Subject: 400 heavy handling robots a year

Hello,

We rent six-axis industrial robot arms to foundries and machine shops, a few months at each site. Customers lift heavy castings with them, run them hard, knock them into things and send them back full of dust and coolant. We now want our own arm for 350 kg: 400 a year, at about 48,000 euros each without the control cabinet.

It must reach 2,650 mm from the base axis to the wrist centre. The load's centre of gravity may lie 250 mm in front of the tool face and 200 mm off its axis. We need a full turn at the base, 300° of roll either way at wrist and tool, and 110° of wrist tilt either way. Top speeds should be at least 85°/s for the base and arm axes, 90°/s for wrist roll and tilt, and 150°/s for the tool. It should return to a point within 0.5 mm. Its reducers should last 5,000 hours of motion at full load, averaging 40°/s.

If the power fails, the arm must hold its load. If the control fails, the base and arm axes must run onto stops, and whatever gives way should be cheap for our fitters to renew.

A fork truck moves it between sites: tines 100 x 50 mm, spreading to 1,100 mm, lifting 2,200 kg at most. Our floor plates have eight M20 anchors, two in each quarter, at 355 x 290 and 290 x 355 mm from the centre. Tools bolt to an ISO 9409-1-200-6-M12 face. Our 200 V cabinets feed three motors at 40 A and three at 15 A, twice that for a second, through three size 24B plugs. Air and signals for the gripper should end near the elbow.

The builder is an iron foundry with its own machine shop. It can't finish hardened gear teeth, and its lathe takes 1.1 m.

Regards,
Fleet purchasing

---

**What 350 kg asks of the joints**

1. **Wrist load.** The load weighs 350 x 9.81 = 3,434 N. I put the tool face 270 mm ahead of the wrist centre, so the centre of gravity lies √(520² + 200²) = 557 mm away. J4 and J5 must hold 3,434 x 0.557 = 1,913 N m for the load, and an estimated 90 N m more for the wrist's own tilting parts. J6 holds 3,434 x 0.2 = 687 N m.

2. **Arm load.** The shoulder stands 370 mm ahead of the base axis. The lower arm is 1,050 mm long and the forearm 1,258 mm, with its axis 200 mm above the elbow. At full reach the forearm's moment is 3,434 x (1.267 + 0.557) = 6.3 kN m from the load, and about 7.9 kN m with the wrist and tube.

**Keeping the elbow's drive off the elbow**

3. **A parallelogram, not a motor at the elbow.** In a plain chain J2 carries the forearm's moment as well as the weight at the elbow. The elbow's drive would add about 173 kg there, or 1.7 kN m, and J2 would need about 18 kN m. Instead, J3 sits on the shoulder axis opposite J2 and swings a 405 mm crank. A rod pulls on the forearm's tail and takes that moment to J3. J2 keeps (350 + about 400 kg) x 9.81 x 1.014 m = 7.5 kN m, and the arm's own weight brings it to about 8.5.

4. **One drive for both shoulders.** A 40 N m motor through a 250:1 cycloidal reducer gives 40 x 250 x 0.9 = 9.0 kN m, and 18 kN m at double current. Reducer, motor and cover are the same on both sides, which serves the price.

5. **How far the links may open.** The controller keeps crank and arm between 30° and 150° apart. At 150° J3's peak pulls the rod with 18 / (0.405 x sin 150°) = 89 kN. With a 1,250 mm forearm, the full 2,650 mm would need 156° and 109 kN. I stay at 150° and make the forearm 8 mm longer.

6. **Returning the pull.** A full-complement roller bearing joins crank and lower arm in the rod's own plane. Without it, 89 kN would act 134 mm from the reducer's face and tilt it with 12 kN m. The bearing stands 290 kN, 3.3 times the peak. Crank and tail are forks, so each rod pin is held at both ends. The rod, 88 x 48 mm in section, is weakest at its eyes, which see 89,000 / (44 x 62) = 33 MPa.

7. **No balancer.** Holding J2 takes 8,540 / 250 = 34 N m at the motor, and its brake holds 60. A gas or spring cylinder would cost more and be one more thing to service.

**Three shafts through one forearm**

8. **Wrist motors behind the elbow.** Three 15 kg motors at the wrist would add 45 x 9.81 x 1.26 = 0.56 kN m to J3. It could bear that, but their cables would have to follow the wrist's roll. Behind the elbow they help to balance the forearm, and no cable crosses the wrist.

9. **Nested tubes.** J4's tube is 57.15 mm across, J5's 38.1 and J6's 17.46. J4's drives a hollow reducer. J5's turns one mitre pair. J6's crosses the tilt axis through a mitre pair, three spur gears and a second mitre pair. J6's tube turns at 2,975 rpm, so it has a third bearing at mid-span. I estimate the first whirl near 4,700 rpm, still to be tested. The J5 and J6 tubes are longer than the lathe takes, so each is welded from two lengths, then hardened and ground as one.

10. **Ratios.**

| Axis | Ratio | Top speed | Motor speed | Rated / peak |
|---|---|---|---|---|
| J1 | 204 | 100°/s | 3,395 rpm | 4.9 / 12 kN m |
| J2, J3 | 250 | 95°/s | 3,958 rpm | 9 / 18 kN m |
| J4 | 195 | 105°/s | 3,415 rpm | 1,960 / 3,900 N m |
| J5 | 206 | 105°/s | 3,598 rpm | 1,960 / 3,900 N m |
| J6 | 105 | 170°/s | 2,975 rpm | 1,050 / 2,100 N m |

All the motors reach 4,000 rpm. J1 has no weight to hold. At full reach it turns an estimated 5,500 kg m², which its peak accelerates at 12,000 / 5,500 = 2.2 rad/s².

**Stopping an arm that turns all the way round**

11. **A pin that swings.** Two fixed blocks would cost travel: with a 20 mm half lug and a 25 mm half pin at 375 mm radius, about 14° of the turn. I hang a pin under the turret, and the base's lug pushes it 30° aside before it bears. That leaves 125 tan 30° - 20 - 31.5 / cos 30° = 16 mm, or 2.4° beyond 180°.

12. **The pin is the part that gives.** J1's peak puts 12 / 0.375 / cos 30° = 37 kN on it. Over 62 mm that bends the 50.8 mm bar to 37,000 x 62 / 12,870 = 178 MPa. S355 yields at 335 in this thickness, so it is strong enough for that, and by my estimate it folds in a crash before the castings break. Polyurethane buffers stop J2, J3 and the parallelogram.

**What a foundry makes well**

13. **Ductile iron castings** form the base, turret, arms, crank, rod and wrist. Welded boxes need cutting, jigs and stress relief for each of 400 robots, then the same boring. Castings ask for 1.5° of draft, 4 mm of machining stock and raised pads. The elbow's and the rod's bearing seats are honed in line.

14. **Gears** are 16MnCr5, hobbed, or milled for the mitre gears, then case-hardened. A gear works hones or laps the flanks. Teeth stay straight, which is simpler to cut but noisier than spiral teeth. Backlash is 0.12 to 0.24 mm a mesh.

15. **Small pieces.** The rod pins, elbow shaft and drive tubes are 42CrMo4. The encoder caps, 1,200 a year of each size, justify moulds. Brackets and panels are laser-cut sheet.

16. **Bought:** motors with brakes and encoders, reducers, bearings, seals, buffers, connectors.

**Cables, grease and the fork truck**

17. The bundle rises through a pipe of 101.6 mm bore on J1's axis. About 765 mm of it hangs free and takes the twist. It follows the lower arm, with slack inside the hollow column, to the wrist motors. Air and signals end on a plate at the elbow housing.

18. Lip seals close the grease rooms, which have nipples and outlet plugs. At the rod's and elbow's bearings old grease leaves under the lips and carries dirt out.

19. A steel pocket on each cheek, 139.7 x 63.5 mm inside, takes a tine. Its screw heads stand 16 mm into that width, which leaves nearly 124 mm. The two pockets' centres are 872 mm apart.

**Assembly**

1. Fit the earth bar, floor sheet, cable pipe, J1 reducer and centre gear to the base.
2. Lower the turret on; add the J1 motor, stops and fork pockets.
3. Join arm and crank with their reducers, hoist them between the cheeks, then fit covers and motors.
4. Build the forearm on a bench and slide the nested shafts in from the front.
5. Pin and shim the elbow, then pin the rod.
6. Shim the mitre gears and build the wrist outward to the tool flange.
7. Draw in the harness, wire and close the panel, grease, and set the zeros with a gauge in the reamed holes.

**Service:** each motor comes off by itself, once its axis is propped, for the brake goes with it. After a J1 crash, renew pin and sleeve, and check lug and cradle for cracks.

**Check against the brief**

- Load: met at rest, but missed in slow lifts at the wrist. With the load held out level, J4 and J5 need about 2,000 N m against 1,960 rated. That rating allows for friction, which a hold needn't overcome: J4's motor, the harder worked, holds with 2,000 / 195 = 10.3 N m and gives 12 at standstill without end. Lifting slowly through that pose runs 2% over the rating for some seconds, and the cabinet exceeds 15 A for only one. Both ratios must rise, for which 105°/s against 90 leaves room, and the first arm must show that motor and cabinet bear it. J2 isn't shown yet: its 8.5 of 9.0 kN m rests on estimated masses, to be worked out from the castings. J3 is met with about 7.9 of 9.0, and J6 with 687 of 1,050 N m.
- Reach: met. 370 + 1,050 sin 75° + 1,274 cos 6.0° = 2,651 mm. A 1,250 mm forearm would fall 7 mm short, and spare J3 under 1% of its load.
- Travel: met; base ±180°, rolls ±360°, tilt ±125°.
- Speeds: met as top speeds. Lifting full load at full reach at 85°/s takes 8,540 x 1.48 / 0.9 = 14 kW from J2. Its motor gives 12.6 kW at 3,000 rpm and averages 5.5, so the controller slows such moves; the buyer must be asked whether that will do.
- Return within 0.5 mm: to be tested, once the play and wind-up of reducers and gears are summed at the tool.
- Reducer life: met by rating for the load's weight; what hard starts and stops, J1's whole load, take off it needs a sum over a real duty cycle, then a test. The hardest worked, J4 and J5, give 6,000 x (1,600 / 2,000)^(10/3) x 15 / 6.7 = about 6,400 hours.
- Holding without power: met, by the brakes alone: J2's bears 34 of its 60 N m, and J4's 10.3 of 18.
- Stops: fitted, but missed at J1; crashes to be tested. The energy on J2's and J3's buffers must be worked out first. J1's is sized for the drive's peak, not for a runaway at the motor's 4,000 rpm. That is 4,000 x 6 / 204 = 118°/s, or 2.05 rad/s, and brings 5,500 x 2.05² / 2 = 11.6 kJ, with the drive still pushing. Bending at 50.8³ / 6 x 335 = 7.3 kN m, the pin would fold by over 90° and let the lug past. It already brakes J1 with 7.3 / 0.062 x 0.375 x cos 30° = 38 kN m, and a stronger one would hit the wrist harder. So the stop must yield over a longer way, at a force that the whole arm bears, in a part as cheap to renew.
- Fork truck: tines met. Mass open: my sum of the pieces is about 1,950 kg, which leaves 250 for cables and grease, not yet added up. The first one must be weighed, and we need the load centre at which the truck lifts 2,200 kg.
- Floor plate, tool face, cabinet plugs and currents, air and signals: met; only slow wrist lifts ask for more current.
- Dust and coolant: to be tested. The cable pipe's open top lets coolant down to the wiring in the base, and needs a cover.
- Builder's limits: met at the lathe; hard flanks go outside, long tubes are welded. Who grinds those whole, at up to 1,336 mm, is to be settled.
- Price: not costed; release waits for quotes to set against the 48,000 euros. Iron castings, shared shoulder drives and no balancer serve it.

**A stop that lets go**

The longer-yielding J1 stop isn't yet in the model that follows. It holds up the release, because an arm that breaks past its stop could strike someone.

design.py (build123d, millimetres) builds the pieces and their assembly, and ends with product, the parts list, where each made piece names the folder of its shop programs. Its other words: bodies: what moves as one, the first standing still; joins: how the copies of a body hold; joints: a tree, each at 0 in the pose drawn; stops: copies that meet at the end of a range; loops: pins that close a linkage; couples: gears, screws, belts and cables; followers: pushed along until they touch; order: each copy with the way it comes from, and how far; show: about six seconds of the product at work; stands: false if it is held, hung or bolted down; mounted: what a wall, door or bench holds; pushed: stays until it is moved on; yearly: how many are made in a year; spec: the ratings, loads, sizes and flows of such a product; drives: what moves each axis; tools: tool points with their payload; harnesses: wires and cables with their ends, holds and runs, cut to length. Part 1 of 5:

FILE: design.py
"""Six-axis parallel-link industrial robot: 350 kg payload, 2650 mm reach. It faces -x; the crank is on the -y side."""
from bisect import bisect
from collections import defaultdict, namedtuple
from contextlib import contextmanager
from functools import cache
from itertools import accumulate
from math import acos, asin, atan2, copysign, cos, degrees, hypot, pi, radians, sin, sqrt, tan

from build123d import *


# ---------------------------------------------------------------- Axes and pose
SHOULDER_X, SHOULDER_Z = -370, 950
LOWER_ARM, CRANK, OFFSET, FOREARM, FLANGE = 1050, 405, 200, 1258, 270
LEAN, PITCH, TILT = 35, 4, 21  # lower arm back, forearm up, nose down
J1_TRAVEL, J2_TRAVEL, J3_UP, J3_DOWN, J4_TRAVEL, J5_TRAVEL, J6_TRAVEL = 180, 75, 90, 133, 360, 125, 360
PAYLOAD = 350

ON_SHOULDER = Pos(SHOULDER_X, 0, SHOULDER_Z)
ON_ARM = ON_SHOULDER * Rot(0, LEAN, 0)
ON_CRANK = ON_SHOULDER * Rot(0, PITCH, 0)
ON_ROD = ON_CRANK * Pos(CRANK, 0, 0) * Rot(0, LEAN - PITCH, 0)
ON_FOREARM = ON_ARM * Pos(0, 0, LOWER_ARM) * Rot(0, PITCH - LEAN, 0)
ON_WRIST = ON_FOREARM * Pos(-FOREARM, 0, OFFSET)
ON_NOSE = ON_WRIST * Rot(0, -TILT, 0)

# ---------------------------------------------------------------- Shop sizes
STOCK, DRAFT, LEAD_IN, EDGE = 4, 1.5, 0.8, 0.5
EDGE_BREAK = 0.3  # on the square cut edges that a hand meets; it is cut, but not drawn
SLIP, TIGHT, SNUG, END_PLAY = 0.04, 0.012, 0.03, 0.3  # off a ground pilot; on a bearing's shaft (k5); off its housing (N7); along a shaft
TUBE_PLAY = 1.5  # each long drive tube floats so far either way between its hubs
THREAD_PITCH = {4: 0.7, 5: 0.8, 6: 1, 8: 1.25, 10: 1.5, 12: 1.75, 16: 2, 20: 2.5, 24: 3}
CLEARANCE = {4: 4.5, 5: 5.5, 6: 6.6, 8: 9, 10: 11, 12: 13.5, 16: 17.5, 20: 22}
HEAD = {4: (7, 3), 5: (8.5, 4), 6: (10, 5), 8: (13, 6), 10: (16, 8), 12: (18, 10), 16: (24, 14)}  # ISO 4762: head, key
COUNTERBORE = {6: 11, 8: 15, 10: 18, 12: 20, 16: 26}
WAYS = {"+X": (1, 0, 0), "-X": (-1, 0, 0), "+Y": (0, 1, 0), "-Y": (0, -1, 0), "+Z": (0, 0, 1), "-Z": (0, 0, -1)}
UP, DOWN = (Align.CENTER, Align.CENTER, Align.MIN), (Align.CENTER, Align.CENTER, Align.MAX)
FLIP = Rot(180, 0, 0)


def spaced(count, first=0):
    return [first + 360 * k / count for k in range(count)]


def grouped(groups, each, step, first=0):
    return [a + step * (k - (each - 1) / 2) for a in spaced(groups, first) for k in range(each)]


# ---------------------------------------------------------------- Bought drives
# Motors: flange face at z = 0, shaft toward -z, sockets toward -y.
Motor = namedtuple("Motor", "name square flange length diagonal pilot circle screw shaft reach key end_tap cap cap_height torque amps kg")
MAIN_MOTOR = Motor("Main", 174, 18, 268, 174, 114.3, 200, 12, 35, 70, (10, 8, 36), 10, 156, 52, 40, 40, 39)
WRIST_MOTOR = Motor("Wrist", 130, 14, 208, 124, 110, 145, 8, 24, 50, (8, 7, 25), 8, 108, 44, 12, 15, 15)
SHAFT_SHOULDER, MOTOR_PILOT, SOCKET_BACK, SOCKET_APART, CAP_WALL = 6, 4, 26, 18, 3
# Cycloidal reducers: the case's mounting face at z = 0, the output face at z = out
Reducer = namedtuple("Reducer", "d flange pilot pilot_length nose back circle screw holes carrier out out_circle out_screw out_holes recess bore input gears")
J1_REDUCER = Reducer(520, 45, 450, 20, 120, -20, 485, 12, spaced(24, 7.5), 400, 135, 350, 16, grouped(3, 5, 14, 60), 0, 138, 168, (-39, -23))
SHOULDER_REDUCER = Reducer(440, 40, 390, 14, 68, -56, 416, 12, spaced(24, 7.5), 345, 76, 250, 16, grouped(4, 5, 15), 200, 64, 36, (-73, -57))
WRIST_REDUCER = Reducer(240, 75, 200, 10, 75, -3, 220, 8, spaced(16, 11.25), 190, 79, 160, 12, spaced(12, 15), 130, 40, 68, (-17, -5))
# J4's carrier is screwed to the wrist from behind, between its spur gears; its case screws stand clear of the wrist's head.
J4_REDUCER = WRIST_REDUCER._replace(holes=grouped(4, 4, 14), out_holes=grouped(3, 4, 17, 60))
J6_REDUCER = Reducer(208, 56, 172, 10, 67, 23, 190, 8, grouped(4, 4, 14, 45), 162, 72, 146, 8, spaced(16, 11.25), 70, 20, 34, (10, 21))
HOLLOW_REDUCERS, WRIST_REDUCERS = (J1_REDUCER, J4_REDUCER), (J4_REDUCER, WRIST_REDUCER, J6_REDUCER)
J1_RATIO, SHOULDER_RATIO, SHOULDER_PINS, J4_RATIO, J5_RATIO, J6_RATIO = 37.34, 250, 60, 81, 102.81, 105
RECESS, SUNK_HEAD = 6, 9

# ---------------------------------------------------------------- Bearings and seals (bore, outside, width)
BEARINGS = {"61826": (130, 165, 18), "NCF2924": (120, 165, 27), "32016": (80, 125, 29), "32010": (50, 80, 20), "61916": (80, 110, 16),
            "NCF2913": (65, 90, 16), "61910": (50, 72, 12), "6010": (50, 80, 16), "7905": (25, 42, 9), "7005": (25, 47, 12), "6003": (17, 35, 10),
            "61811": (55, 72, 9), "61707": (35, 44, 5), "61703": (17, 23, 4)}
# Each overhung mitre gear has two angular contact bearings of 25 degrees, back to back: the 7905 bear 24.6 apart and the 7005 29.
SEALED_BEARINGS = ("61916", "61811", "61707", "61703")  # 2RS, greased for life
FLOATING_BEARINGS, FLOAT = ("61826", "61916", "61910", "6010", "61811", "61707", "61703"), 0.02  # pressed on their shafts first, they slide into their housings (G6)
SEALS = {"Pipe seal": (115, 140, 12), "Pinion seal": (75, 95, 10), "Input seal": (55, 80, 10), "Elbow seal": (95, 115, 12), "Rod seal": (60, 80, 7),
         "Crank seal": (130, 165, 13), "Motor seal": (30, 47, 7),
         "J4 tube seal": (55, 72, 8), "J5 tube seal": (35, 44, 7), "J6 tube seal": (17, 23, 3), "Neck seal": (50, 80, 10), "Trunnion seal": (70, 90, 7)}
# Shims (bore, outside, nominal thickness), chosen at assembly in steps of 0.025: they set the elbow's preload and each mitre gear's mounting distance.
# A mitre gear that a circlip holds has one on each side of its bearings, from 0.2 to 0.8: the first sets the mesh, the second fills the rest up to the clip.
SHIMS = {"Elbow shim": (80.2, 94, 1), "Neck bevel shim": (50.2, 58, 0.5), "Bevel shim": (25.1, 30, 0.5)}
# Polyurethane buffers (diameter, length) on a steel plate with an M12 stud. They are struck end on, and the casting behind them takes the blow.
LARGE_BUFFER, SMALL_BUFFER, BUFFER_STUD = (100, 60), (80, 50), 18
CIRCLIPS = {17: (16.2, 1, 21), 25: (23.9, 1.2, 30), 50: (47, 2, 57), 65: (62, 2.5, 71), 80: (76.5, 2.5, 90),
            35: (37, 1.5, 30), 47: (49.5, 1.75, 41)}  # groove, thickness, free edge
SNAP_RING = (16.5, 1, 18.6)  # likewise, on the J6 tube: it has no lugs, so it passes the J5 tube's bore and touches only a bearing's inner ring

# ---------------------------------------------------------------- Gears (module, teeth)
J1_PINION_TEETH, CENTRE_TEETH = (3, 22), (3, 120)
PINION_TEETH, WHEEL_TEETH, CHEEK_TEETH = (2, 50), (2, 100), (2, 32)
J4_PINION_TEETH, J4_WHEEL_TEETH = (2, 44), (2, 106)  # the pinion passes the J5 wheel with 2 to spare
SPUR_PAIRS = {"J4": (J4_PINION_TEETH, J4_WHEEL_TEETH), "J5": (PINION_TEETH, WHEEL_TEETH)}
LARGE_TEETH, SMALL_TEETH = (4, 20), (4, 14)
J4_SPLINE, J5_SPLINE, J6_SPLINE = (1, 52), (1, 30), (1, 14)
SPLINE_ANGLE, BEVEL_ANGLE, BEVEL_TIP = 25, 25, 0.8
# Each mesh's backlash, half of it off either gear; a spline's play comes off its shaft. J6's train has the most: 1.3 minutes of arc at the flange.
MESHES = {(J1_PINION_TEETH, CENTRE_TEETH): 0.24, SPUR_PAIRS["J4"]: 0.16, SPUR_PAIRS["J5"]: 0.16, (CHEEK_TEETH,): 0.12, (LARGE_TEETH,): 0.16, (SMALL_TEETH,): 0.16}
THINNED = {gear: backlash / 2 for gears, backlash in MESHES.items() for gear in gears} | dict.fromkeys((J4_SPLINE, J5_SPLINE, J6_SPLINE), 0.05)


# ================================================================ Modelling tools
def facing(side, x=0, y=0, z=0):
    """A place on a face that looks toward that side."""
    return Location(Plane((x, y, z), x_dir=(0, 1, 0) if "X" in side else (1, 0, 0), z_dir=WAYS[side]))


def lifted(place, z):
    return place * Pos(0, 0, z)


def ring(place, circle, angles, z=0):
    return [place * Pos(circle / 2 * cos(radians(a)), circle / 2 * sin(radians(a)), z) for a in angles]


def normal(place):
    return Plane(place).z_dir


def belt(circles):
    """The outline drawn anticlockwise round circles (x, y, r); a negative radius is a hollow."""
    lines = []
    for (x1, y1, r1), (x2, y2, r2) in zip(circles, circles[1:] + circles[:1]):
        a = atan2(y2 - y1, x2 - x1) - acos((r1 - r2) / hypot(x2 - x1, y2 - y1))
        lines.append((Vector(x1 + r1 * cos(a), y1 + r1 * sin(a)), Vector(x2 + r2 * cos(a), y2 + r2 * sin(a))))
    edges = []
    for (a, b), (c, _) in zip(lines, lines[1:] + lines[:1]):
        edges += [Edge.make_line(a, b), Edge.make_tangent_arc(b, (b - a).normalized(), c)]
    return Face(Wire(edges))


def oblong(x0, x1, y0, y1, r):
    return [(x1 - r, y0 + r, r), (x1 - r, y1 - r, r), (x0 + r, y1 - r, r), (x0 + r, y0 + r, r)]


def pad(circles, height, r, draft=DRAFT):
    """A drafted cast pad standing on z = 0, its top edge rounded."""
    with BuildPart() as p:
        extrude(belt(circles), height, dir=(0, 0, 1), taper=draft)
        if r:
            fillet(p.faces().sort_by(Axis.Z)[-1].edges(), r)
    return p.part.solid()


def pillow(circles, y0, parting, y1, r):
    """A cast plate with its outline in x and z, drafted both ways from the parting."""
    plane = Plane.XZ.offset(-parting)
    return (plane * pad(circles, parting - y0, r)).fuse(plane * pad(circles, y1 - parting, r).mirror(Plane.XY))


def spun(place, points):
    """A round body about the place's z, through points (diameter, z) or (diameter, z, corner radius)."""
    with BuildPart() as p:
        with BuildSketch(Plane.XZ) as s:
            corners = [(0, points[0][1]), *((q[0] / 2, q[1]) for q in points), (0, points[-1][1])]
            Polygon(*corners, align=None)
            for d, z, r in (q for q in points if len(q) == 3):
                fillet(s.vertices().sort_by_distance((d / 2, z, 0))[0], r)
        revolve(axis=Axis.Z)
    return place * p.part.solid()


def boss(place, d, length, r=3):
    """A drafted round boss that ends in machining stock over the place."""
    return spun(place, [(d + 2 * (length + STOCK) * tan(radians(DRAFT)), -length), (d, STOCK, r)])


def oval_pad(place, length, width, height):
    return lifted(place, -height) * pad([(s * (length - width) / 2, 0, width / 2) for s in (1, -1)], height + STOCK, 3)


def section(x, y0, y1, z0, z1, n, slope):
    """A section across X, drafted from z = 0. n: 2 is an ellipse, 8 nearly square."""
    y, half, edges, parts = (y0 + y1) / 2, (y1 - y0) / 2, [], 16
    for high in (z1, z0):
        lean = slope * abs(high)
        turns = [k * pi / 400 for k in range(401)]
        rise = [abs(sin(t)) ** (2 / n) if 0 < k < 400 else 0 for k, t in enumerate(turns)]
        fine = [Vector(x, y + (half - lean * r) * copysign(abs(cos(t)) ** (2 / n), cos(t)), high * r) for t, r in zip(turns, rise)]
        run = [0, *accumulate((b - a).length for a, b in zip(fine, fine[1:]))]
        spots = [(bisect(run, s := run[-1] * k / parts) - 1, s) for k in range(1, parts)]
        points = [fine[0], *(fine[i] + (fine[i + 1] - fine[i]) * ((s - run[i]) / (run[i + 1] - run[i])) for i, s in spots), fine[-1]]
        ways = [Vector(0, -lean, way * high).normalized() * (run[-1] / parts) for way in (1, -1)]
        edges.append(Edge.make_spline(points, ways, parameters=list(range(parts + 1)), scale=False))
    return Wire(edges)


def even(rows, count):
    """Rows at even steps, on curves that pass through the given ones and never overshoot them."""
    steps = [hypot(b[0] - a[0], max(abs(v - u) for u, v in zip(a[1:5], b[1:5]))) for a, b in zip(rows, rows[1:])]
    rates = [[(v - u) / h for u, v in zip(a, b)] for a, b, h in zip(rows, rows[1:], steps)]
    slopes = [rates[0], *([2 * p * q / (p + q) if p * q > 0 else 0 for p, q in zip(a, b)] for a, b in zip(rates, rates[1:])), rates[-1]]
    out = []
    for i in range(count):
        s, k = i * sum(steps) / (count - 1), 0
        while k < len(steps) - 1 and s > steps[k]:
            s, k = s - steps[k], k + 1
        t, h = s / steps[k], steps[k]
        out.append([(1 + 2 * t) * (1 - t) ** 2 * a + t * (1 - t) ** 2 * h * p + t * t * (3 - 2 * t) * b + t * t * (t - 1) * h * q
                    for a, b, p, q in zip(rows[k], rows[k + 1], slopes[k], slopes[k + 1])])
    return out


def lofted(rows, at, count=30):
    """A smooth cast body along the plane's X through rows (x, y0, y1, z0, z1, n), parted in that plane."""
    rows = even(rows, count)
    near = [(rows[max(k - 1, 0)], rows[min(k + 1, count - 1)]) for k in range(count)]
    steep = [hypot(1, max(abs(b[1] - a[1]), abs(b[2] - a[2])) / (b[0] - a[0])) for a, b in near]
    return Solid.make_loft([at * section(*r, tan(radians(DRAFT)) * s) for r, s in zip(rows, steep)])


# Machined features. Each stands on a place whose z looks out of the metal.
Land = namedtuple("Land", "name place size keep rise", defaults=(0, 10))  # a flat face, round or (x, y), about a spigot of diameter keep
Bore = namedtuple("Bore", "name place d depth fit honed", defaults=(True, False))
Pocket = namedtuple("Pocket", "name place length width depth")  # round-ended, along x
Groove = namedtuple("Groove", "name place d width rim", defaults=(0,))  # under the place; with rim, cut from outside in to d
Drilled = namedtuple("Drilled", "name places d depth")
Reamed = namedtuple("Reamed", "name places d depth")
Sunk = namedtuple("Sunk", "name places d depth")  # flat-bottomed
Countersunk = namedtuple("Countersunk", "name places d")
Tapped = namedtuple("Tapped", "name places d depth")


def removed(f):
    """The metal that one machined feature takes away."""
    def plug(place, d, z0, z1):
        return place * Solid.make_cylinder(d / 2, z1 - z0, Plane.XY.offset(z0))

    def hoop(points):
        return f.place * Solid.revolve(Face(Wire.make_polygon([(d / 2, 0, z) for d, z in points])), 360, Axis.Z)

    match f:
        case Land(size=(x, y)):
            return [f.place * Solid.make_box(x, y, f.rise, Plane((-x / 2, -y / 2, 0)))]
        case Land(keep=0):
            return [plug(f.place, f.size, 0, f.rise)]
        case Land():
            return [hoop([(f.keep, 0), (f.size, 0), (f.size, f.rise + 1), (f.keep - 2 * LEAD_IN - 2, f.rise + 1), (f.keep, f.rise - LEAD_IN)])]
        case Bore(fit=True):
            return [hoop([(0, -f.depth), (f.d, -f.depth), (f.d, -LEAD_IN), (f.d + 2 * LEAD_IN, 0), (0, 0)])]
        case Bore():
            return [plug(f.place, f.d, -f.depth, 0)]
        case Pocket():
            ends = [(s * (f.length - f.width) / 2, 0, f.width / 2) for s in (1, -1)]
            return [f.place * Solid.extrude(belt(ends), (0, 0, -f.depth))]
        case Groove():
            return [hoop([(f.d, 0), (f.rim, 0), (f.rim, -f.width), (f.d, -f.width)])]
        case Countersunk():
            return [p * Solid.make_cone(1, f.d / 2, f.d / 2 - 1, Plane.XY.offset(1 - f.d / 2)) for p in f.places]
        case Tapped():
            pitch = THREAD_PITCH[f.d]
            hole = plug(Pos(), f.d, -f.depth, 0).fuse(plug(Pos(), f.d - pitch, -f.depth - 2 * pitch, -f.depth))
            return [p * hole for p in f.places]
    return [plug(p, f.d, -f.depth, 0) for p in f.places]


def machine(features):
    """Cuts the features into the part that is being built."""
    add([cut for feature in features for cut in removed(feature)], mode=Mode.SUBTRACT, clean=False)


def housing_bore(bearing):
    """G6 where the outer ring slides in; else N7 for the roller and the large bearings, M7 for the small ones, which have less play to lose."""
    d = BEARINGS[bearing][1]
    return d + FLOAT if bearing in FLOATING_BEARINGS else d - (SNUG if d > 100 or bearing.startswith(("32", "N")) else TIGHT)


def gauge_hole(*places):
    """Mastering: each joint has a reamed hole on either side, and a two-pin gauge drops into the pair when the axis stands at its zero"""
    return Reamed("mastering holes", list(places), 6, 8)


def buffer_threads(*seats):
    return Tapped("buffer studs", list(seats), 12, BUFFER_STUD + 3)


def pilot_bore(d):
    """The bore for a motor's or reducer's h7 pilot (G8)."""
    return round(d + 0.04 + d / 10000, 2)


def sliding(d):
    """A pilot that slides into a milled bore of that size (e8)."""
    return round(d - 0.07 - d / 2500, 2)


def reducer_seat(r, place, thread):
    """The pilot bore and tapped circle that take a reducer's case."""
    return [Bore("reducer pilot", place, pilot_bore(r.pilot), r.pilot_length + 1), Tapped("reducer screws", ring(place, r.circle, r.holes), r.screw, thread)]


def motor_screws(m, place, z=0):
    return ring(place, m.circle, spaced(4, 45), z)


# A turned piece: where it starts, then its steps (diameter, z at which the step ends) outside and inside.
Turned = namedtuple("Turned", "start outside inside", defaults=((),))


def stepped(start, steps, inside=False, edge=EDGE):
    """Points (diameter, z) along turned steps, with the ends and the outer shoulders chamfered."""
    points, s = [], -1 if inside else 1
    for k, (d, end) in enumerate(steps):
        before, after = (d > 0 and all(not inside and d - other > 2 * edge for other, _ in rest) for rest in (steps[:k], steps[k + 1:]))
        points += [(d - 2 * s * edge, start), (d, start + edge)] if before else [(d, start)]
        points += [(d, end - edge), (d - 2 * s * edge, end)] if after else [(d, end)]
        start = end
    return points


def turned(t, outside=None):
    """The half section of a turned piece, in the XZ plane."""
    inside = stepped(t.start, t.inside or [(0, t.outside[-1][1])], True)
    return Face(Wire.make_polygon([(d / 2, 0, z) for d, z in (outside or stepped(t.start, t.outside)) + inside[::-1]]))


def clip_groove(d, z):
    """A DIN 471 groove whose clip lies from z upward."""
    root, thick, _ = CIRCLIPS[d]
    return Groove("circlip groove", Pos(0, 0, z + thick + 0.05), root, thick + 0.1, d + 1)


def flank(module, teeth, angle, backlash, radii):
    """Points (radius, angle from the tooth's middle) on an involute flank."""
    base = module * teeth / 2 * cos(radians(angle))
    half = (pi / 2 - backlash / module) / teeth + tan(radians(angle)) - radians(angle)
    return [(r, half - tan(a := acos(min(base / r, 1))) + a) for r in radii]


def polar(r, a):
    return Vector(r * cos(a), r * sin(a))


def tooth_gaps(gear, z, angle=20):
    """All that lies outside a hobbed gear, at height z. A tooth stands on +x."""
    module, teeth = gear
    root, tip = module * (teeth / 2 - 1.25), module * (teeth / 2 + 1.05)
    foot = max(root, module * teeth / 2 * cos(radians(angle)))
    side, edges = flank(module, teeth, angle, THINNED[gear], (foot, (foot + tip) / 2, tip)), []
    for a in map(radians, spaced(teeth)):
        for s in (-1, 1):
            edges.append(Edge.make_three_point_arc(*(polar(r, a + s * b) for r, b in side)))
            if foot > root:
                edges.append(Edge.make_line(polar(root, a + s * side[0][1]), polar(foot, a + s * side[0][1])))
        edges.append(Edge.make_line(polar(tip, a - side[2][1]), polar(tip, a + side[2][1])))
        edges.append(Edge.make_line(polar(root, a + side[0][1]), polar(root, a + 2 * pi / teeth - side[0][1])))
    return Pos(0, 0, z) * Face(Wire.make_circle(tip + 2), [Wire.combine(edges)[0]])


def spline_minor(spline):
    return spline[0] * (spline[1] - 1.5)


def spline_corners(spline):
    """The corners of the broached hole that takes an involute spline."""
    module, teeth = spline
    side = flank(module, teeth, SPLINE_ANGLE, 0, [module * (teeth / 2 + k) for k in (-0.85, -0.4, 0.1, 0.6, 1.1)])
    return [tuple(polar(r, radians(a) + s * b))[:2] for a in spaced(teeth) for s in (-1, 1) for r, b in side[::-s]]


def spline_hole(spline, z):
    return Face(Wire.make_polygon([(x, y, z) for x, y in spline_corners(spline)]))


def keyway_top(bore, key):
    return bore / 2 + key[1] / 2 - 0.3


def keyway(bore, key, z0, z1):
    """A DIN 6885 hub keyway toward +x."""
    return Solid.make_box(keyway_top(bore, key), key[0], z1 - z0, Plane((0, -key[0] / 2, z0)))


def keyseat(shaft, key, z):
    """A DIN 6885 shaft keyseat toward +x, with its middle at z."""
    return Pocket("keyseat", facing("+X", shaft / 2 + 0.5, 0, z) * Rot(0, 0, 90), key[2], key[0], key[1] / 2 + 1)


def bevel_cone(gear, height):
    """(diameter, z) on a mitre gear's back cone, so many modules above the pitch line. The apex is at z = 0."""
    module, teeth = gear
    return module * (teeth + height * sqrt(2)), module * (teeth / 2 - height / sqrt(2))


def bevel_outside(gear, t, edge=EDGE):
    """A mitre gear's blank: the face cone, a short rim, then its turned steps."""
    d, z = bevel_cone(gear, BEVEL_TIP)
    return [(d * t.start / z, t.start), (t.outside[0][0], z * t.outside[0][0] / d), *stepped(t.start, t.outside, edge=edge)[2:]]


def bevel_flank(gear):
    """Root, middle and tip of one flank on the back cone, for the gap that lies on +x."""
    module, teeth = gear
    back = module * teeth / sqrt(2)
    side = flank(module, teeth * sqrt(2), BEVEL_ANGLE, THINNED[gear], [back + module * k for k in (-1, 0, 1.2)])
    flat = [polar(r, pi / (teeth * sqrt(2)) - a) for r, a in side]
    return [Vector(p.X / sqrt(2), p.Y, module * teeth - p.X / sqrt(2)) for p in flat]


def bevel_gaps(gear):
    """The tooth gaps of a straight mitre gear; they run toward the apex."""
    ends = []
    for k in (0.6, 1.2):
        left = [p * k for p in bevel_flank(gear)]
        right = [Vector(p.X, -p.Y, p.Z) for p in left[::-1]]
        ends.append(Wire([Edge.make_three_point_arc(*left), Edge.make_line(left[2], right[0]), Edge.make_three_point_arc(*right), Edge.make_line(right[2], left[0])]))
    gap = Solid.make_loft(ends, ruled=True)
    return [Rot(0, 0, a) * gap for a in spaced(gear[1])]


def centres(a, b):
    return a[0] * (a[1] + b[1]) / 2


# ================================================================ Base
BASE_HALF, FOOT, BASE_TOP, BASE_ROOF, BOX_HALF, BOX_TOP = 400, 34, 270, 228, 165, 222
ANCHORS = [(355, 290), (290, 355)]  # eight holes for M20 anchors
PIPE_D, PIPE_FLANGE, PIPE_CIRCLE, PIPE_SEAT = 115, 150, 136, facing("+Z", z=254)
PANEL_FACE, PANEL_SIZE, PANEL_THICK, SHEET = facing("+X", BASE_HALF, 0, 118), (316, 190), 4.76, 3.04
PANEL_SCREWS = [(x, y) for x in (-146, 0, 146) for y in (-85, 85)]
J1_SEAT, FLOOR_CLAMP_X = facing("-Z", z=BASE_TOP + J1_REDUCER.out), 130
FLOOR_D, FLOOR_CIRCLE, FLOOR_SEAT = 584, 566, facing("-Z", z=10)  # the sheet that the harness lies on
BASE_OUTLET = Rot(0, 0, 120)  # J1's grease leaves between two groups of the carrier's screws
FLOOR_SCREWS = ring(FLOOR_SEAT, FLOOR_CIRCLE, spaced(6))
ANCHOR_HOLES = [Rot(0, 0, a) * Pos(x, y, FOOT) for a in spaced(4) for x, y in ANCHORS]
LOCATING_HOLES = [Rot(0, 0, a) * Pos(ANCHORS[0][0] - 15, 225, FOOT) for a in (0, 180)]  # for two pins in the floor plate
# The lug that the turret's stop pin meets from either side: its plan, its top, and half its width there. Its flanks lean as far as the pin swings.
J1_LUG, J1_LUG_TOP, J1_LUG_HALF, STOP_SWING = oblong(312, 396, -74, 74, 8), 290, 20, 30
# A rib across the roof of the connector box stiffens it under the lug, and carries the earth bar on a bare, milled pad behind the panel.
EARTH_BAR_SEAT, EARTH_BAR = facing("+X", 328, 0, 173), (212, 25.4, 9.525)
EARTH_BAR_SCREWS = (-97, 97)
BASE_CUTS = [
    Land("underside", facing("-Z"), (2 * BASE_HALF + 20,) * 2),
    Bore("floor recess", facing("-Z"), FLOOR_D + 2, FLOOR_SEAT.position.Z, False),
    Tapped("floor screws", FLOOR_SCREWS, 6, 12),
    Land("top rim", facing("+Z", z=BASE_TOP + RECESS), 480),
    Bore("carrier pilot", facing("+Z", z=BASE_TOP + RECESS), pilot_bore(J1_REDUCER.carrier), RECESS),
    Bore("pipe flange recess", facing("+Z", z=BASE_TOP), PIPE_FLANGE + 2, BASE_TOP - PIPE_SEAT.position.Z, False),
    Pocket("grease channel", BASE_OUTLET * facing("+Z", 110, 0, BASE_TOP), 80, 22, 13),
    Bore("pipe pilot", PIPE_SEAT, PIPE_D, 28),
    Tapped("carrier screws", ring(facing("+Z", z=BASE_TOP), J1_REDUCER.out_circle, J1_REDUCER.out_holes), 16, 28),
    Tapped("pipe screws", ring(PIPE_SEAT, PIPE_CIRCLE, spaced(4, 45)), 6, 12),
    Drilled("anchor holes", ANCHOR_HOLES, 24, FOOT + STOCK),
    Sunk("anchor seats", ANCHOR_HOLES, 44, 2),
    Land("panel face", PANEL_FACE, (2 * BOX_HALF + 30, BOX_TOP + 30)),
    Land("earth bar seat", EARTH_BAR_SEAT, (EARTH_BAR[0] + 4, EARTH_BAR[1] + 4)),
    Tapped("earth bar screws", [EARTH_BAR_SEAT * Pos(x, 0) for x in EARTH_BAR_SCREWS], 6, 14),
]
BASE_JIG = [Tapped("panel screws", [PANEL_FACE * Pos(x, y) for x, y in PANEL_SCREWS], 6, 14),
            Reamed("locating holes", LOCATING_HOLES, 20, FOOT + 1), gauge_hole(facing("+Z", 268, 0, BOX_TOP))]


def stop_lug():
    root = J1_LUG_HALF + (J1_LUG_TOP - BOX_TOP) * tan(radians(STOP_SWING))
    side = [(root + 20, BOX_TOP - 10), (root + 20, BOX_TOP), (root, BOX_TOP), (J1_LUG_HALF, J1_LUG_TOP)]
    with BuildPart() as p:
        with BuildSketch(Plane.YZ) as s:
            Polygon(*((way * y, z) for way in (1, -1) for y, z in side[::way]), align=None)
            fillet(s.vertices().filter_by_position(Axis.X, -root - 1, root + 1), 12)
        extrude(amount=BASE_HALF)
        add(Pos(0, 0, BOX_TOP - 8) * pad(J1_LUG, J1_LUG_TOP - BOX_TOP + 10, 0), mode=Mode.INTERSECT)
    return p.part


@cache
def base_skin():
    quarter = [(800, 0, -475), *((x, y, BASE_HALF - ANCHORS[0][0]) for x, y in ANCHORS)]
    outline = [(*tuple(Vector(x, y).rotate(Axis.Z, a))[:2], r) for a in spaced(4) for x, y, r in quarter]
    with BuildPart() as p:
        add(Pos(0, 0, -STOCK) * pad(outline, FOOT + STOCK, 8))
        add(spun(Pos(), [(620, 20), (620, FOOT - 4), (574, FOOT + 14, 20), (466, BASE_ROOF, 60), (460, BASE_TOP + RECESS + STOCK, 3)]))
        add(Pos(0, 0, -STOCK) * pad(oblong(150, BASE_HALF + 40, -BOX_HALF - 6, BOX_HALF + 6, 25), BOX_TOP + STOCK, 14))
        split(bisect_by=Plane.YZ.offset(BASE_HALF + STOCK), keep=Keep.BOTTOM)
        add(stop_lug())
        with BuildSketch(Plane.XY.offset(20)):
            with Locations((320, 0)):
                SlotOverall(240, 36)
        with BuildSketch(Plane.XY.offset(BASE_ROOF)):
            with Locations((205, 0)):
                SlotOverall(50, 20)
        rib = loft(mode=Mode.PRIVATE)
        add([Rot(0, 0, a) * rib for a in spaced(4, 45)])
    return p.part


@cache
def base_room():
    with BuildPart() as p:
        add(spun(Pos(), [(548, -20), (540, FOOT + 6, 40), (428, BASE_ROOF, 25), (PIPE_D - 2 * STOCK, BASE_ROOF), (PIPE_D - 2 * STOCK, BASE_TOP + 25)]))
        with BuildSketch(Plane(lifted(PANEL_FACE, 15))):
            RectangleRounded(PANEL_SIZE[0] - 46, PANEL_SIZE[1] - 42, 20)
        extrude(amount=-260)
        with Locations(EARTH_BAR_SEAT * Pos(0, 10, -1)):
            Box(PANEL_SIZE[0], EARTH_BAR[1] + 26, 18, align=DOWN, mode=Mode.SUBTRACT)
        with Locations(EARTH_BAR_SEAT):
            Box(*EARTH_BAR[:2], 2 * STOCK, mode=Mode.SUBTRACT)
    return p.part


def make_base():
    with BuildPart() as p:
        add(base_skin())
        add(base_room(), mode=Mode.SUBTRACT)
        machine(BASE_CUTS + BASE_JIG + grease_holes("base"))
    return p.part


# ================================================================ Turret
CHEEK_IN, CHEEK_OUT, COVER_SEAT, COVER_FACE, HUB_FACE = 318, 358, 360, 384, 240
CORED_HALF = CHEEK_IN + 14  # the turret's cores reach this far from its middle
COVER_D, COVER_SPIGOT, COVER_CIRCLE, COVER_HOLES = 446, 290, 400, spaced(12, 15)
CHEEK_OUTLINE = [(0, 0, 240), (-20, -330, 45), (45, -395, 40), (370, -385, 40), (420, -322, 40), (475, -130, -150)]
CHEEK_THREADS = [(-116, 796), (-116, 756)]
CHEEK_WINDOW = oblong(238, 306, -350, -270, 14)
# The tub under the cheeks: height, radius behind, length in front, front corner radius.
TUB_ROWS = [(401, 280, 292, 220), (460, 313, 346, 175), (540, 344, 398, 110), (620, 353, 436, 62), (690, 354, 474, 50)]
TUB_RIM = [(-560, 350, 30), (420, 350, 30), (420, 420, 30), (-30, 560, 100), (-560, 630, 30)]
TUB_WALL, DECK, GEAR_ROOF, DRUM_TOP, HUB_TOP = 20, 446, 490, 508, 528
J1_MOTOR_X = 160
J1_MOTOR_SEAT = facing("+Z", J1_MOTOR_X, sqrt(centres(J1_PINION_TEETH, CENTRE_TEETH) ** 2 - J1_MOTOR_X ** 2), 580)
SEAL_SUNK = 16  # the shoulder for a motor shaft's seal, under the motor's face
CENTRE_BEARING_SEAT, EYE_SEAT = facing("-Z", z=484), facing("+Z", 200, -215, 632)  # the eye lashes the robot to the truck; it is lifted by the fork pockets
BRACKET_FEET = [facing("+Z", x, 5, 512) for x in (-110, 110)]
DECK_SCREWS = ring(facing("+Z", z=DECK - 2), J1_REDUCER.circle, [a for a in J1_REDUCER.holes if not 15 < a < 75])
SIDES = {"-Y": -1, "+Y": 1}


def shoulder_face(side, y):
    return facing(side, SHOULDER_X, SIDES[side] * y, SHOULDER_Z)


def about_shoulder(angle):
    """The shoulder's frame, turned from the rear up and over by that angle."""
    return ON_SHOULDER * Rot(0, -angle, 0)


# J2's stops: a wedge in the corner of the far cheek and the tub's front wall has a buffer on each flank, which a lug of the lower arm meets
OVERTRAVEL, J2_STOP_R, J2_STOP_Y, WEDGE_ANGLE, WEDGE_HALF = 5, 280, 197, 256, 26
J2_BUFFERS = [about_shoulder(WEDGE_ANGLE + s * WEDGE_HALF) * facing(side, J2_STOP_R, J2_STOP_Y, -s * LARGE_BUFFER[1]) for s, side in ((-1, "-Z"), (1, "+Z"))]
WEDGE_CORE, WEDGE_WALL = [(-83, -262, 12), (-160, -352, 12), (-70, -420, 12), (-36, -345, 12), (-50, -270, 12)], 26  # cored out from below
# J3's stop with the forearm upright: the crank's two cheeks meet two buffers in a pocket of the front wall
CRANK_END_R, CRANK_WAY, CRANK_STOPPED = 70, (-214, -20), about_shoulder(-J3_UP - OVERTRAVEL)
POCKET_FLOOR = -CRANK_END_R - SMALL_BUFFER[1]
J3_BUFFERS = [CRANK_STOPPED * Pos(CRANK, y, POCKET_FLOOR) for y in (-165, -64)]
# J1's stop: a mild steel pin hangs in a housing under the tub. The base's lug swings it aside, which lets J1 reach both its ends, until it lies
# in a half-round cradle at the housing's mouth, just above the lug; a polyurethane sleeve cushions the blow. The pin holds the drive's peak.
# A crash bends it, and pin and sleeve are then renewed.
STOP_PIVOT, STOP_PIN_D, STOP_PIN_ENDS, STOP_AXLE, STOP_SLEEVE = Pos(-375, 0, 415), 50.8, (-183, 24), (20, 100), (49, 63, 60)
STOP_MOUTH, STOP_ROOF, STOP_SLOT = 84, 41, 53.4  # the slot: below the pivot, above it, and its width
STOP_CRADLE, STOP_CRADLE_R = 32, 26  # length along the pin, radius; above it the flank falls back
STOP_MOUTH_HALF = STOP_MOUTH * tan(radians(STOP_SWING)) + STOP_PIN_D / 2 / cos(radians(STOP_SWING))
STOP_HOUSING = [(106, 12 - STOP_MOUTH, 12), (85, 50, 15), (-85, 50, 15), (-106, 12 - STOP_MOUTH, 12)]
STOP_HAUNCH, STOP_HAUNCH_HALF = [(-335, 408, 8), (-280, 408, 8), (-335, 455, 8)], 100  # it ties the housing's back into the tub's floor
STOP_KEEPER = STOP_PIVOT * facing("-X", -STOP_AXLE[1] / 2 - 1, 0, -19)  # a washer laps the axle's end; the tub stands behind the other
# A fork pocket on each cheek, under the centre of mass
FORK_POCKET, FORK_SCREWS, FORK_SCREW_UP = (380, 76.2, 152.4, 6.35), (-135, -45, 45, 135), 8  # length, height, width, wall
FORK_SEATS = {side: Location(Plane((-180, s * COVER_SEAT, 556), x_dir=(-s, 0, 0), z_dir=WAYS[side])) for side, s in SIDES.items()}
TURRET_CUTS = [
    Land("reducer face", J1_SEAT, 640),
    Bore("reducer pilot", J1_SEAT, pilot_bore(J1_REDUCER.pilot), J1_REDUCER.pilot_length + 1),
    Land("bearing hub", CENTRE_BEARING_SEAT, 200),
    Bore("centre gear bearing", CENTRE_BEARING_SEAT, housing_bore("61826"), BEARINGS["61826"][2] + END_PLAY),
    Bore("bearing relief", lifted(CENTRE_BEARING_SEAT, -18), 152, 3, False),
    Land("motor face", J1_MOTOR_SEAT, 260),
    Bore("motor pilot", J1_MOTOR_SEAT, pilot_bore(MAIN_MOTOR.pilot), MOTOR_PILOT + 1),
    Bore("pinion seal", lifted(J1_MOTOR_SEAT, -MOTOR_PILOT - 1), SEALS["Pinion seal"][1], SEAL_SUNK - MOTOR_PILOT - 1),
    Bore("pinion way", lifted(J1_MOTOR_SEAT, -SEAL_SUNK), 84, 18, False),
    Tapped("motor screws", motor_screws(MAIN_MOTOR, J1_MOTOR_SEAT), 12, 24),
    Land("seal hub", facing("+Z", z=HUB_TOP), 176),
    Bore("pipe seal", facing("+Z", z=HUB_TOP), *SEALS["Pipe seal"][1:]),
    Land("eyebolt seat", EYE_SEAT, 72),
    Tapped("eyebolt", [EYE_SEAT], 24, 40),
    *(Land("bracket pad", foot, 42) for foot in BRACKET_FEET),
    Tapped("bracket screws", BRACKET_FEET, 8, 14),
    Drilled("reducer screws", [lifted(p, 2) for p in DECK_SCREWS], CLEARANCE[12], 46),
    Sunk("screw seats", [lifted(p, 2) for p in DECK_SCREWS], COUNTERBORE[12], 2),
    *(f for side in SIDES for f in (
        Land("cover face", shoulder_face(side, COVER_SEAT), COVER_D + 14),
        Bore("cover pilot", shoulder_face(side, COVER_SEAT), COVER_SPIGOT, COVER_SEAT - CHEEK_IN + 1, honed=True),
        Tapped("cover screws", ring(shoulder_face(side, COVER_SEAT), COVER_CIRCLE, COVER_HOLES), 16, 28),
        Land("fork pocket seat", FORK_SEATS[side], (336, 56)),
        Tapped("fork pocket screws", [FORK_SEATS[side] * Pos(x, 0) for x in FORK_SCREWS], 16, 28),
        Tapped("equipment threads", [facing(side, x, SIDES[side] * CHEEK_OUT, z) for x, z in CHEEK_THREADS], 8, 14))),
]
TURRET_JIG = [buffer_threads(*J2_BUFFERS, *J3_BUFFERS), Reamed("stop axle", [STOP_PIVOT * facing("-X", -STOP_AXLE[1] / 2 - 1)], STOP_AXLE[0], STOP_AXLE[1] + 3),
              Tapped("keeper screw", [STOP_KEEPER], 8, 12),
              gauge_hole(facing("+Z", 268, 0, DECK), *(facing("+Z", SHOULDER_X, s * (CHEEK_IN + 16), SHOULDER_Z + CHEEK_OUTLINE[0][2]) for s in SIDES.values()))]


def stop_wedge():
    """The abutment of J2's two buffers, with a gusset down the front wall, and its core."""
    def corner(r, s):
        p = (Rot(0, -WEDGE_ANGLE - s * WEDGE_HALF, 0) * Pos(r, 0, -s * (LARGE_BUFFER[1] + 8))).position
        return p.X, p.Z, 8

    near, far, y0, y1 = J2_STOP_R - 48, J2_STOP_R + 52, J2_STOP_Y - 52, CORED_HALF
    outline = belt([corner(near, -1), corner(far, -1), (0, -425, 12), corner(far, 1), corner(near, 1)])
    return [ON_SHOULDER * Solid.extrude(Plane.XZ.offset(-y0 - wall) * face, (0, y1 - y0 - 2 * wall, 0)) for face, wall in ((outline, 0), (belt(WEDGE_CORE), WEDGE_WALL))]


def stop_slot():
    """The room in which J1's stop pin swings, with a cradle at the foot of each flank."""
    cradle = [(STOP_MOUTH_HALF - up * sin(radians(STOP_SWING)), up * cos(radians(STOP_SWING)) - STOP_MOUTH) for up in (-5, STOP_CRADLE)]
    side = [*cradle, (42, STOP_ROOF)]
    with BuildPart() as p:
        with BuildSketch(Plane.YZ.offset(-STOP_SLOT / 2)):
            Polygon(*((way * y, z) for way in (1, -1) for y, z in side[::way]), align=None)
        extrude(amount=STOP_SLOT)
        fillet(p.edges().filter_by(Plane.XY, reverse=True), STOP_CRADLE_R)
    return STOP_PIVOT * p.part.solid()


def tub(wall):
    wires = []
    for z, r, front, corner in TUB_ROWS:
        x, y, crown = corner - front, r - corner, (r - corner) * tan(radians(2))
        wires.append(Pos(0, 0, z) * belt([(0, 0, r - wall), (x, y, corner - wall), (x - crown, 0, corner - wall), (x, -y, corner - wall)]).outer_wire())
    return Solid.make_loft(wires)


@cache
def turret_skin():
    with BuildPart() as p:
        add(tub(0))
        add(pillow(TUB_RIM, -400, 0, 400, 0), mode=Mode.INTERSECT)
        for side, s in SIDES.items():
            y0, y1 = sorted((s * CHEEK_IN, s * CHEEK_OUT))
            add(ON_SHOULDER * pillow(CHEEK_OUTLINE, y0, s * (CHEEK_IN + 12), y1, 9))
            add(boss(shoulder_face(side, COVER_SEAT), COVER_D + 4, 12))
            add(oval_pad(FORK_SEATS[side], 326, 48, 10))
    return p.part


@cache
def turret_casting():
    with BuildPart() as p:
        add(turret_skin())
        extrude(STOP_PIVOT * (Plane.YZ * belt(STOP_HOUSING)), STOP_AXLE[1] / 2 + 1, both=True)
        add(pillow([(-412, 462, 12), (-296, 428, 8), (-385, 535, 12)], -46, 0, 46, 4))  # the stop housing's web
        add(pillow(STOP_HAUNCH, -STOP_HAUNCH_HALF, 0, STOP_HAUNCH_HALF, 4))
        add(tub(TUB_WALL + 16).split(Plane.XY.offset(DECK), Keep.TOP), mode=Mode.SUBTRACT)
        add(spun(shoulder_face("+Y", 0), [(2 * CRANK + 160, y, 20) for y in CRANK_WAY]), mode=Mode.SUBTRACT)  # the crank's way
        with BuildSketch(CRANK_STOPPED * Plane.YZ.offset(CRANK).location):
            add(belt(oblong(CRANK_WAY[0] - 22, CRANK_WAY[1] + 22, POCKET_FLOOR - 38, 90, 20)))
            add(belt(oblong(CRANK_WAY[0] - 1, CRANK_WAY[1] + 1, POCKET_FLOOR, 120, 4)), mode=Mode.SUBTRACT)
        add(extrude(amount=46, both=True, mode=Mode.PRIVATE).cut(tub(TUB_WALL)))
        wedge, core = stop_wedge()
        add(wedge)
        add([core, stop_slot()], mode=Mode.SUBTRACT)
        add(spun(Pos(), [(436, DECK - 10), (430, DRUM_TOP, 26), (172, DRUM_TOP, 4), (168, HUB_TOP + STOCK, 3)]))
        with BuildSketch(Plane(lifted(J1_MOTOR_SEAT, -140))):
            RectangleRounded(136, 136, 60)
        with BuildSketch(Plane(lifted(J1_MOTOR_SEAT, -66))):
            RectangleRounded(136, 136, 60)
        for z in (-38, STOCK):
            with BuildSketch(Plane(lifted(J1_MOTOR_SEAT, z))):
                RectangleRounded(MAIN_MOTOR.square + 6, MAIN_MOTOR.square + 6, 18)
        loft(ruled=True)
        add([boss(EYE_SEAT, 52, 190) & tub(TUB_WALL / 2), *(boss(foot, 36, 12) for foot in BRACKET_FEET)])
        add(spun(Pos(), [(J1_REDUCER.pilot - 2 * STOCK, 380), (J1_REDUCER.pilot - 2 * STOCK, 422), (394, 422), (392, GEAR_ROOF, 8), (194, GEAR_ROOF, 4),
                         (192, 480), (157, 480), (157, 498), (132, 498), (132, HUB_TOP + 10)]), mode=Mode.SUBTRACT)
        add(spun(J1_MOTOR_SEAT, [(96, -159), (96, -32, 6), (76, -32), (76, 10)]), mode=Mode.SUBTRACT)
        for side in SIDES:
            add(spun(shoulder_face(side, CHEEK_IN), [(COVER_SPIGOT - 2 * STOCK, -5), (COVER_SPIGOT - 2 * STOCK, 60)]), mode=Mode.SUBTRACT)
            extrude(ON_SHOULDER * Pos(0, SIDES[side] * 290, 0) * (Plane.XZ * belt(CHEEK_WINDOW)), 90, dir=WAYS[side], mode=Mode.SUBTRACT)
    return p.part


def make_turret():
    with BuildPart() as p:
        add(turret_casting())
        machine(TURRET_CUTS + TURRET_JIG + clamp_holes("turret") + grease_holes("turret"))
    return p.part


STOP_PIN_CUTS = [Drilled("axle hole", [facing("+X", STOP_PIN_D / 2)], STOP_AXLE[0] + 0.5, STOP_PIN_D)]
FORK_POCKET_CUTS = [Drilled(name, [facing("+Z", x, 0, z) for x in FORK_SCREWS], d, FORK_POCKET[3] + 1)
                    for name, z, d in (("driver holes", FORK_POCKET[2], 25), ("screw holes", FORK_POCKET[3], CLEARANCE[16]))]


def make_stop_pin():
    with BuildPart() as p:
        with BuildSketch(Plane.XY.offset(STOP_PIN_ENDS[0])):
            Circle(STOP_PIN_D / 2)
        extrude(amount=STOP_PIN_ENDS[1] - STOP_PIN_ENDS[0])
        machine(STOP_PIN_CUTS)
    return p.part


def make_fork_pocket():
    length, height, width, wall = FORK_POCKET
    with BuildPart() as p:
        with BuildSketch(Plane.YZ), Locations((-FORK_SCREW_UP, width / 2)):
            RectangleRounded(height, width, 2 * wall)
            RectangleRounded(height - 2 * wall, width - 2 * wall, wall, mode=Mode.SUBTRACT)
        extrude(amount=length / 2, both=True)
        machine(FORK_POCKET_CUTS)
    return p.part


# ================================================================ Shoulder cover: z = 0 on the reducer's carrier
CARRIER_FACE = HUB_FACE + SHOULDER_REDUCER.out
COVER_STEP, COVER_TOP = COVER_SEAT - CARRIER_FACE, COVER_FACE - CARRIER_FACE
SHOULDER_COVER = Turned(1 - RECESS, [(sliding(SHOULDER_REDUCER.recess), 0), (sliding(COVER_SPIGOT), COVER_STEP), (COVER_D, COVER_TOP)],
                        [(170, 40), (70, COVER_TOP - SEAL_SUNK), (SEALS["Input seal"][1], COVER_TOP - MOTOR_PILOT - 1), (pilot_bore(MAIN_MOTOR.pilot), COVER_TOP)])
COVER_OUTSIDE = facing("+Z", z=COVER_TOP)
COVER_TAPS = ring(COVER_OUTSIDE, 416, spaced(6))
SHOULDER_COVER_CUTS = [
    Drilled("cheek screws", ring(COVER_OUTSIDE, COVER_CIRCLE, COVER_HOLES), CLEARANCE[16], COVER_TOP - COVER_STEP),
    Drilled("carrier screws", ring(COVER_OUTSIDE, SHOULDER_REDUCER.out_circle, SHOULDER_REDUCER.out_holes), CLEARANCE[16], COVER_TOP),
    Tapped("motor screws", motor_screws(MAIN_MOTOR, COVER_OUTSIDE), 12, 24),
    Tapped("jacking and clamp threads", COVER_TAPS, 8, 14),
    Tapped("motor guard threads", ring(COVER_OUTSIDE, 350, spaced(8, 22.5)), 8, 14),
]

def make_shoulder_cover():
    with BuildPart() as p:
        revolve(turned(SHOULDER_COVER), Axis.Z)
        machine(SHOULDER_COVER_CUTS)
    return p.part


# ================================================================ Lower arm: J2 at the origin, the elbow up z
HUB_R, HUB_BACK, HUB_FLOOR = 226, 142, 160
ARM_PLANE = Plane((0, 0, 0), x_dir=(0, 0, 1), z_dir=(0, 1, 0))
# Height, front, back, near side, far side, fullness.
ARM_ROWS = [(0, -120, 58, -95, 200, 8), (125, -196, 58, -95, 200, 8), (215, -219, 58, -97, 199, 8), (285, -204, 58, -116, 190, 8),
            (410, -204, 58, -158, 164, 8), (500, -211, 58, -160, 160, 8), (585, -212, 58, -160, 160, 8), (695, -191, 58, -160, 160, 8),
            (820, -162, 58, -160, 160, 8), (920, -137, 58, -160, 160, 8), (1005, -106, 58, -160, 160, 8), (1060, -78, 58, -160, 160, 8)]
ARM_THROATS = {125: (-48, 130), 215: (-62, 162), 820: (-112, 112), 920: (-85, 85)}  # where the hollow narrows toward the foot and the fork
ARM_WALL, FOOT_GAP, FOOT_TOP, FORK_HALF, FORK_FLOOR, PRONG_FACE = 18, (-55, 142), 175, 101, 865, 165
ELBOW_CAP_D, ELBOW_CAP_CIRCLE = 184, 166
CABLE_WINDOW = oblong(-42, 42, 435, 585, 36)  # in the back
# The lugs for J2's buffers: the outline behind a radial face, and each face's angle and side
STOP_LUG = [(310, 14, 14), (172, 92, 16), (190, 14, 14)]
ARM_LUGS = [(WEDGE_ANGLE + s * (WEDGE_HALF + J2_TRAVEL + OVERTRAVEL), s) for s in (-1, 1)]
# The parallelogram's own stops, by the angle from lower arm to crank. Folded, the crank's end and the rod's eye meet a buffer on the arm's back;
# stretched, a lug inside the crank's hub meets one under the arm's foot
ROD_Y, LINK_STRETCHED = -106, 154
LINK_FOLDED = degrees(asin((ARM_ROWS[0][2] + 1 + SMALL_BUFFER[1] + CRANK_END_R) / CRANK))
LINK_BUFFERS = [facing("+X", ARM_ROWS[0][2] + 1, ROD_Y, CRANK * cos(radians(LINK_FOLDED))), facing("-Z", -182, -98)]
ARM_EARTH = facing("+X", ARM_ROWS[0][2] - 1.5, 64, 450)  # masked from the paint
BACK_SCREWS = [facing("+X", ARM_ROWS[0][2] - 1.5, -64, z) for z in (554, 588)]  # they shut two equipment threads
PRONGS = [facing(side, 0, s * PRONG_FACE, LOWER_ARM) for side, s in SIDES.items()]
# The rod's pull, 39 kN at rest and 89 at J3's peak with the links at 150 degrees, returns to the lower arm through a full-complement
# roller bearing in the rod's plane. It bears 290 kN standing, and lets the two reducers settle crank and arm along their axis.
CRANK_BEARING_Y = [ROD_Y + s * BEARINGS["NCF2924"][2] / 2 for s in (-1, 1)]
CRANK_SEAL_Y = CRANK_BEARING_Y[0] - 1.5 - SEALS["Crank seal"][2]
ARM_HUB, CRANK_BEARING_SEAT = facing("+Y", y=HUB_FACE), facing("-Y", y=CRANK_SEAL_Y)
ELBOW_BEARING_DEPTH = 51
LOWER_ARM_CUTS = [
    Land("reducer face", ARM_HUB, 2 * HUB_R + 10),
    *reducer_seat(SHOULDER_REDUCER, ARM_HUB, 23),
    Land("bearing boss", CRANK_BEARING_SEAT, 210),
    Bore("crank bearing and seal", CRANK_BEARING_SEAT, housing_bore("NCF2924"), CRANK_BEARING_Y[1] - CRANK_SEAL_Y + END_PLAY, honed=True),
    *(f for prong in PRONGS for f in (
        Land("cap face", prong, ELBOW_CAP_D + 10),
        Bore("elbow bearing", prong, housing_bore("32016"), ELBOW_BEARING_DEPTH, honed=True),
        Bore("elbow seal", lifted(prong, -ELBOW_BEARING_DEPTH), SEALS["Elbow seal"][1], 14),
        Tapped("cap screws", ring(prong, ELBOW_CAP_CIRCLE, spaced(4, 45)), 6, 12))),
]
LOWER_ARM_JIG = [buffer_threads(*LINK_BUFFERS), Tapped("equipment threads", BACK_SCREWS, 8, 14), Tapped("earth screw", [ARM_EARTH], 6, 10),
                 gauge_hole(facing("+Z", 0, HUB_FACE - 20, HUB_R - 2))]


def hub_room(place):
    """The grease room behind a shoulder reducer."""
    d = SHOULDER_REDUCER.pilot - 2 * STOCK
    return spun(place, [(d - 4, HUB_FLOOR - HUB_FACE, 10), (d + 1, 20)])


@cache
def lower_arm_skin():
    with BuildPart() as p:
        add(lofted(ARM_ROWS, ARM_PLANE))
        add(spun(ARM_HUB, [(2 * HUB_R, HUB_BACK - HUB_FACE - 2, 10), (2 * HUB_R - 6, STOCK, 3)]))
        add(boss(CRANK_BEARING_SEAT, 200, 90))
        add(pillow([(0, LOWER_ARM, 93), (-4, LOWER_ARM - 10, 88), (62, LOWER_ARM - 82, 14)], -PRONG_FACE - STOCK, 0, PRONG_FACE + STOCK, 3))
        for angle, s in ARM_LUGS:
            add(Rot(0, -angle, 0) * pillow([(x, s * z, r) for x, z, r in STOP_LUG[::s]], HUB_BACK + 16, HUB_BACK + 24, HUB_FACE - 4, 5))
        folded, stretched = (seat.position for seat in LINK_BUFFERS)
        add(pillow(oblong(20, folded.X + 3.2, folded.Z - 46, folded.Z + 46, 8), -150, 0, 8, 4).split(Plane.YZ.offset(folded.X), Keep.BOTTOM))
        add(pillow([(stretched.X - 30, 12, 12), (-120, 12, 12), (-110, 150, 20), (-178, 88, 20)], -138, -70, -60, 4))
    return p.part


@cache
def lower_arm_room():
    """The hollow of the column, with the gaps of the foot and the elbow fork."""
    rows = [(s, x0 + ARM_WALL, x1 - ARM_WALL, *ARM_THROATS.get(s, (y0 + ARM_WALL, y1 - ARM_WALL)), 5) for s, x0, x1, y0, y1, _ in ARM_ROWS[1:-2]]
    with BuildPart() as p:
        add(lofted(rows, ARM_PLANE, 22))
        with BuildSketch(Plane.YZ):
            add(belt(oblong(*FOOT_GAP, -240, FOOT_TOP, 30)))
            add(belt(oblong(-FORK_HALF, FORK_HALF, FORK_FLOOR, LOWER_ARM + 140, 40)))
        extrude(amount=235, both=True)
        extrude(Plane.YZ.offset(20) * belt(CABLE_WINDOW), 60, dir=(1, 0, 0))
    grease_room = spun(CRANK_BEARING_SEAT, [(148, CRANK_SEAL_Y - FOOT_GAP[0] + ARM_WALL, 5), (152, 20)])
    return [p.part, hub_room(ARM_HUB), grease_room, *(spun(prong, [(107, -80), (107, -48), (117, -46), (117, 20)]) for prong in PRONGS)]


def make_lower_arm():
    with BuildPart() as p:
        add(lower_arm_skin())
        for room in lower_arm_room():
            add(room, mode=Mode.SUBTRACT)
        machine(LOWER_ARM_CUTS + LOWER_ARM_JIG + clamp_holes("lower arm") + grease_holes("lower arm"))
    return p.part


# ================================================================ Crank and rod
ROD_EYE, ROD_EYE_R, ROD_DEPTH, ROD_THICK, PIN_REACH = 62, 62, 88, 48, 80
PIN_D, PIN_CIRCLE, PIN_FLANGE, PIN_FLANGE_THICK = 60, 94, 122, 8
CRANK_HUB, CRANK_PIN_SEAT = facing("-Y", y=-HUB_FACE), facing("-Y", CRANK, ROD_Y - PIN_REACH)
CRANK_OUTLINE = [(0, 0, HUB_R - 14), (330, -290, -200), (CRANK, 0, CRANK_END_R), (322, 198, -125)]
CRANK_BOSS = facing("-Y", 293, ROD_Y - PIN_REACH - 4, -46)
# The crank is a fork, as the tail is: a bridge under the rod carries an inner cheek, which holds the pin's sleeve
ROD_GAP, INNER_CHEEK_FACE = (ROD_Y - 36, ROD_Y + 36), ROD_Y + 68
INNER_CHEEK = [(CRANK, 0, CRANK_END_R), (262, -14, 16), (262, -72, 16)]
CRANK_BRIDGE = [(332, -62, 14), (322, -34, 12), (262, -16, 14), (262, -70, 14)]
CRANK_LUG = [(-205, -10, 10), (-165, -82, 10), (-100, -66, 10), (-140, -10, 10)]  # from the buffer's face, as it lies when it meets it


def pin_seat(place, sleeve_face):
    """The pin is pressed into one cheek, and its sleeve slides in the other."""
    return [Land("pin flange seat", place, PIN_FLANGE + 8), Bore("pin bore", place, PIN_D, 45, honed=True), Bore("sleeve bore", sleeve_face, PIN_D, 33, honed=True),
            Tapped("pin screws", ring(place, PIN_CIRCLE, spaced(4, 45)), 8, 16)]


CRANK_CUTS = [
    Land("reducer face", CRANK_HUB, 2 * HUB_R + 10),
    *reducer_seat(SHOULDER_REDUCER, CRANK_HUB, 23),
    *pin_seat(CRANK_PIN_SEAT, facing("+Y", CRANK, INNER_CHEEK_FACE)),
    Land("boss", CRANK_BOSS, 42),
    Tapped("equipment thread", [CRANK_BOSS], 10, 16),
    Land("journal end", facing("+Y", y=CRANK_BEARING_Y[1]), 144),
    Land("bearing journal", facing("+Y", y=CRANK_BEARING_Y[0]), 164, BEARINGS["NCF2924"][0] - FLOAT, BEARINGS["NCF2924"][2]),
    Land("seal track", facing("+Y", y=CRANK_SEAL_Y - 1), 174, SEALS["Crank seal"][0], CRANK_BEARING_Y[0] - CRANK_SEAL_Y + 1),
    gauge_hole(facing("+Z", 0, 20 - HUB_FACE, HUB_R - 1.5)),
]


@cache
def crank_skin():
    with BuildPart() as p:
        add(spun(CRANK_HUB, [(134, -HUB_FACE - CRANK_BEARING_Y[1] - STOCK, 3), (140, -98, 6), (2 * HUB_R - 1, -98, 10), (2 * HUB_R, -82), (2 * HUB_R - 5, STOCK, 3)]))
        add(pillow(CRANK_OUTLINE, ROD_Y - PIN_REACH + 2, -158, -HUB_BACK - 1, 7))
        add([boss(CRANK_PIN_SEAT, PIN_FLANGE + 1, 10), boss(CRANK_BOSS, 34, 12)])
        add(pillow(CRANK_BRIDGE, -160, -158, ROD_GAP[1] + 12, 0))
        add(pillow(INNER_CHEEK, ROD_GAP[1], ROD_GAP[1] + 8, INNER_CHEEK_FACE, 4))
        add(Rot(0, 90 - LINK_STRETCHED, 0) * Pos(0, 0, -SMALL_BUFFER[1]) * pillow(CRANK_LUG, -156, -150, -60, 4))
    return p.part


@cache
def crank_room():
    return [hub_room(CRANK_HUB).fuse(spun(CRANK_HUB, [(86, -130, 8), (90, -70)])), spun(CRANK_PIN_SEAT, [(PIN_D - 2 * STOCK, -165), (PIN_D - 2 * STOCK, 20)])]


def make_crank():
    with BuildPart() as p:
        add(crank_skin())
        add(crank_room(), mode=Mode.SUBTRACT)
        machine(CRANK_CUTS + grease_holes("crank"))
    return p.part


ROD_FACES = [facing(side, 0, ROD_Y + s * ROD_EYE / 2, z) for side, s in SIDES.items() for z in (0, LOWER_ARM)]
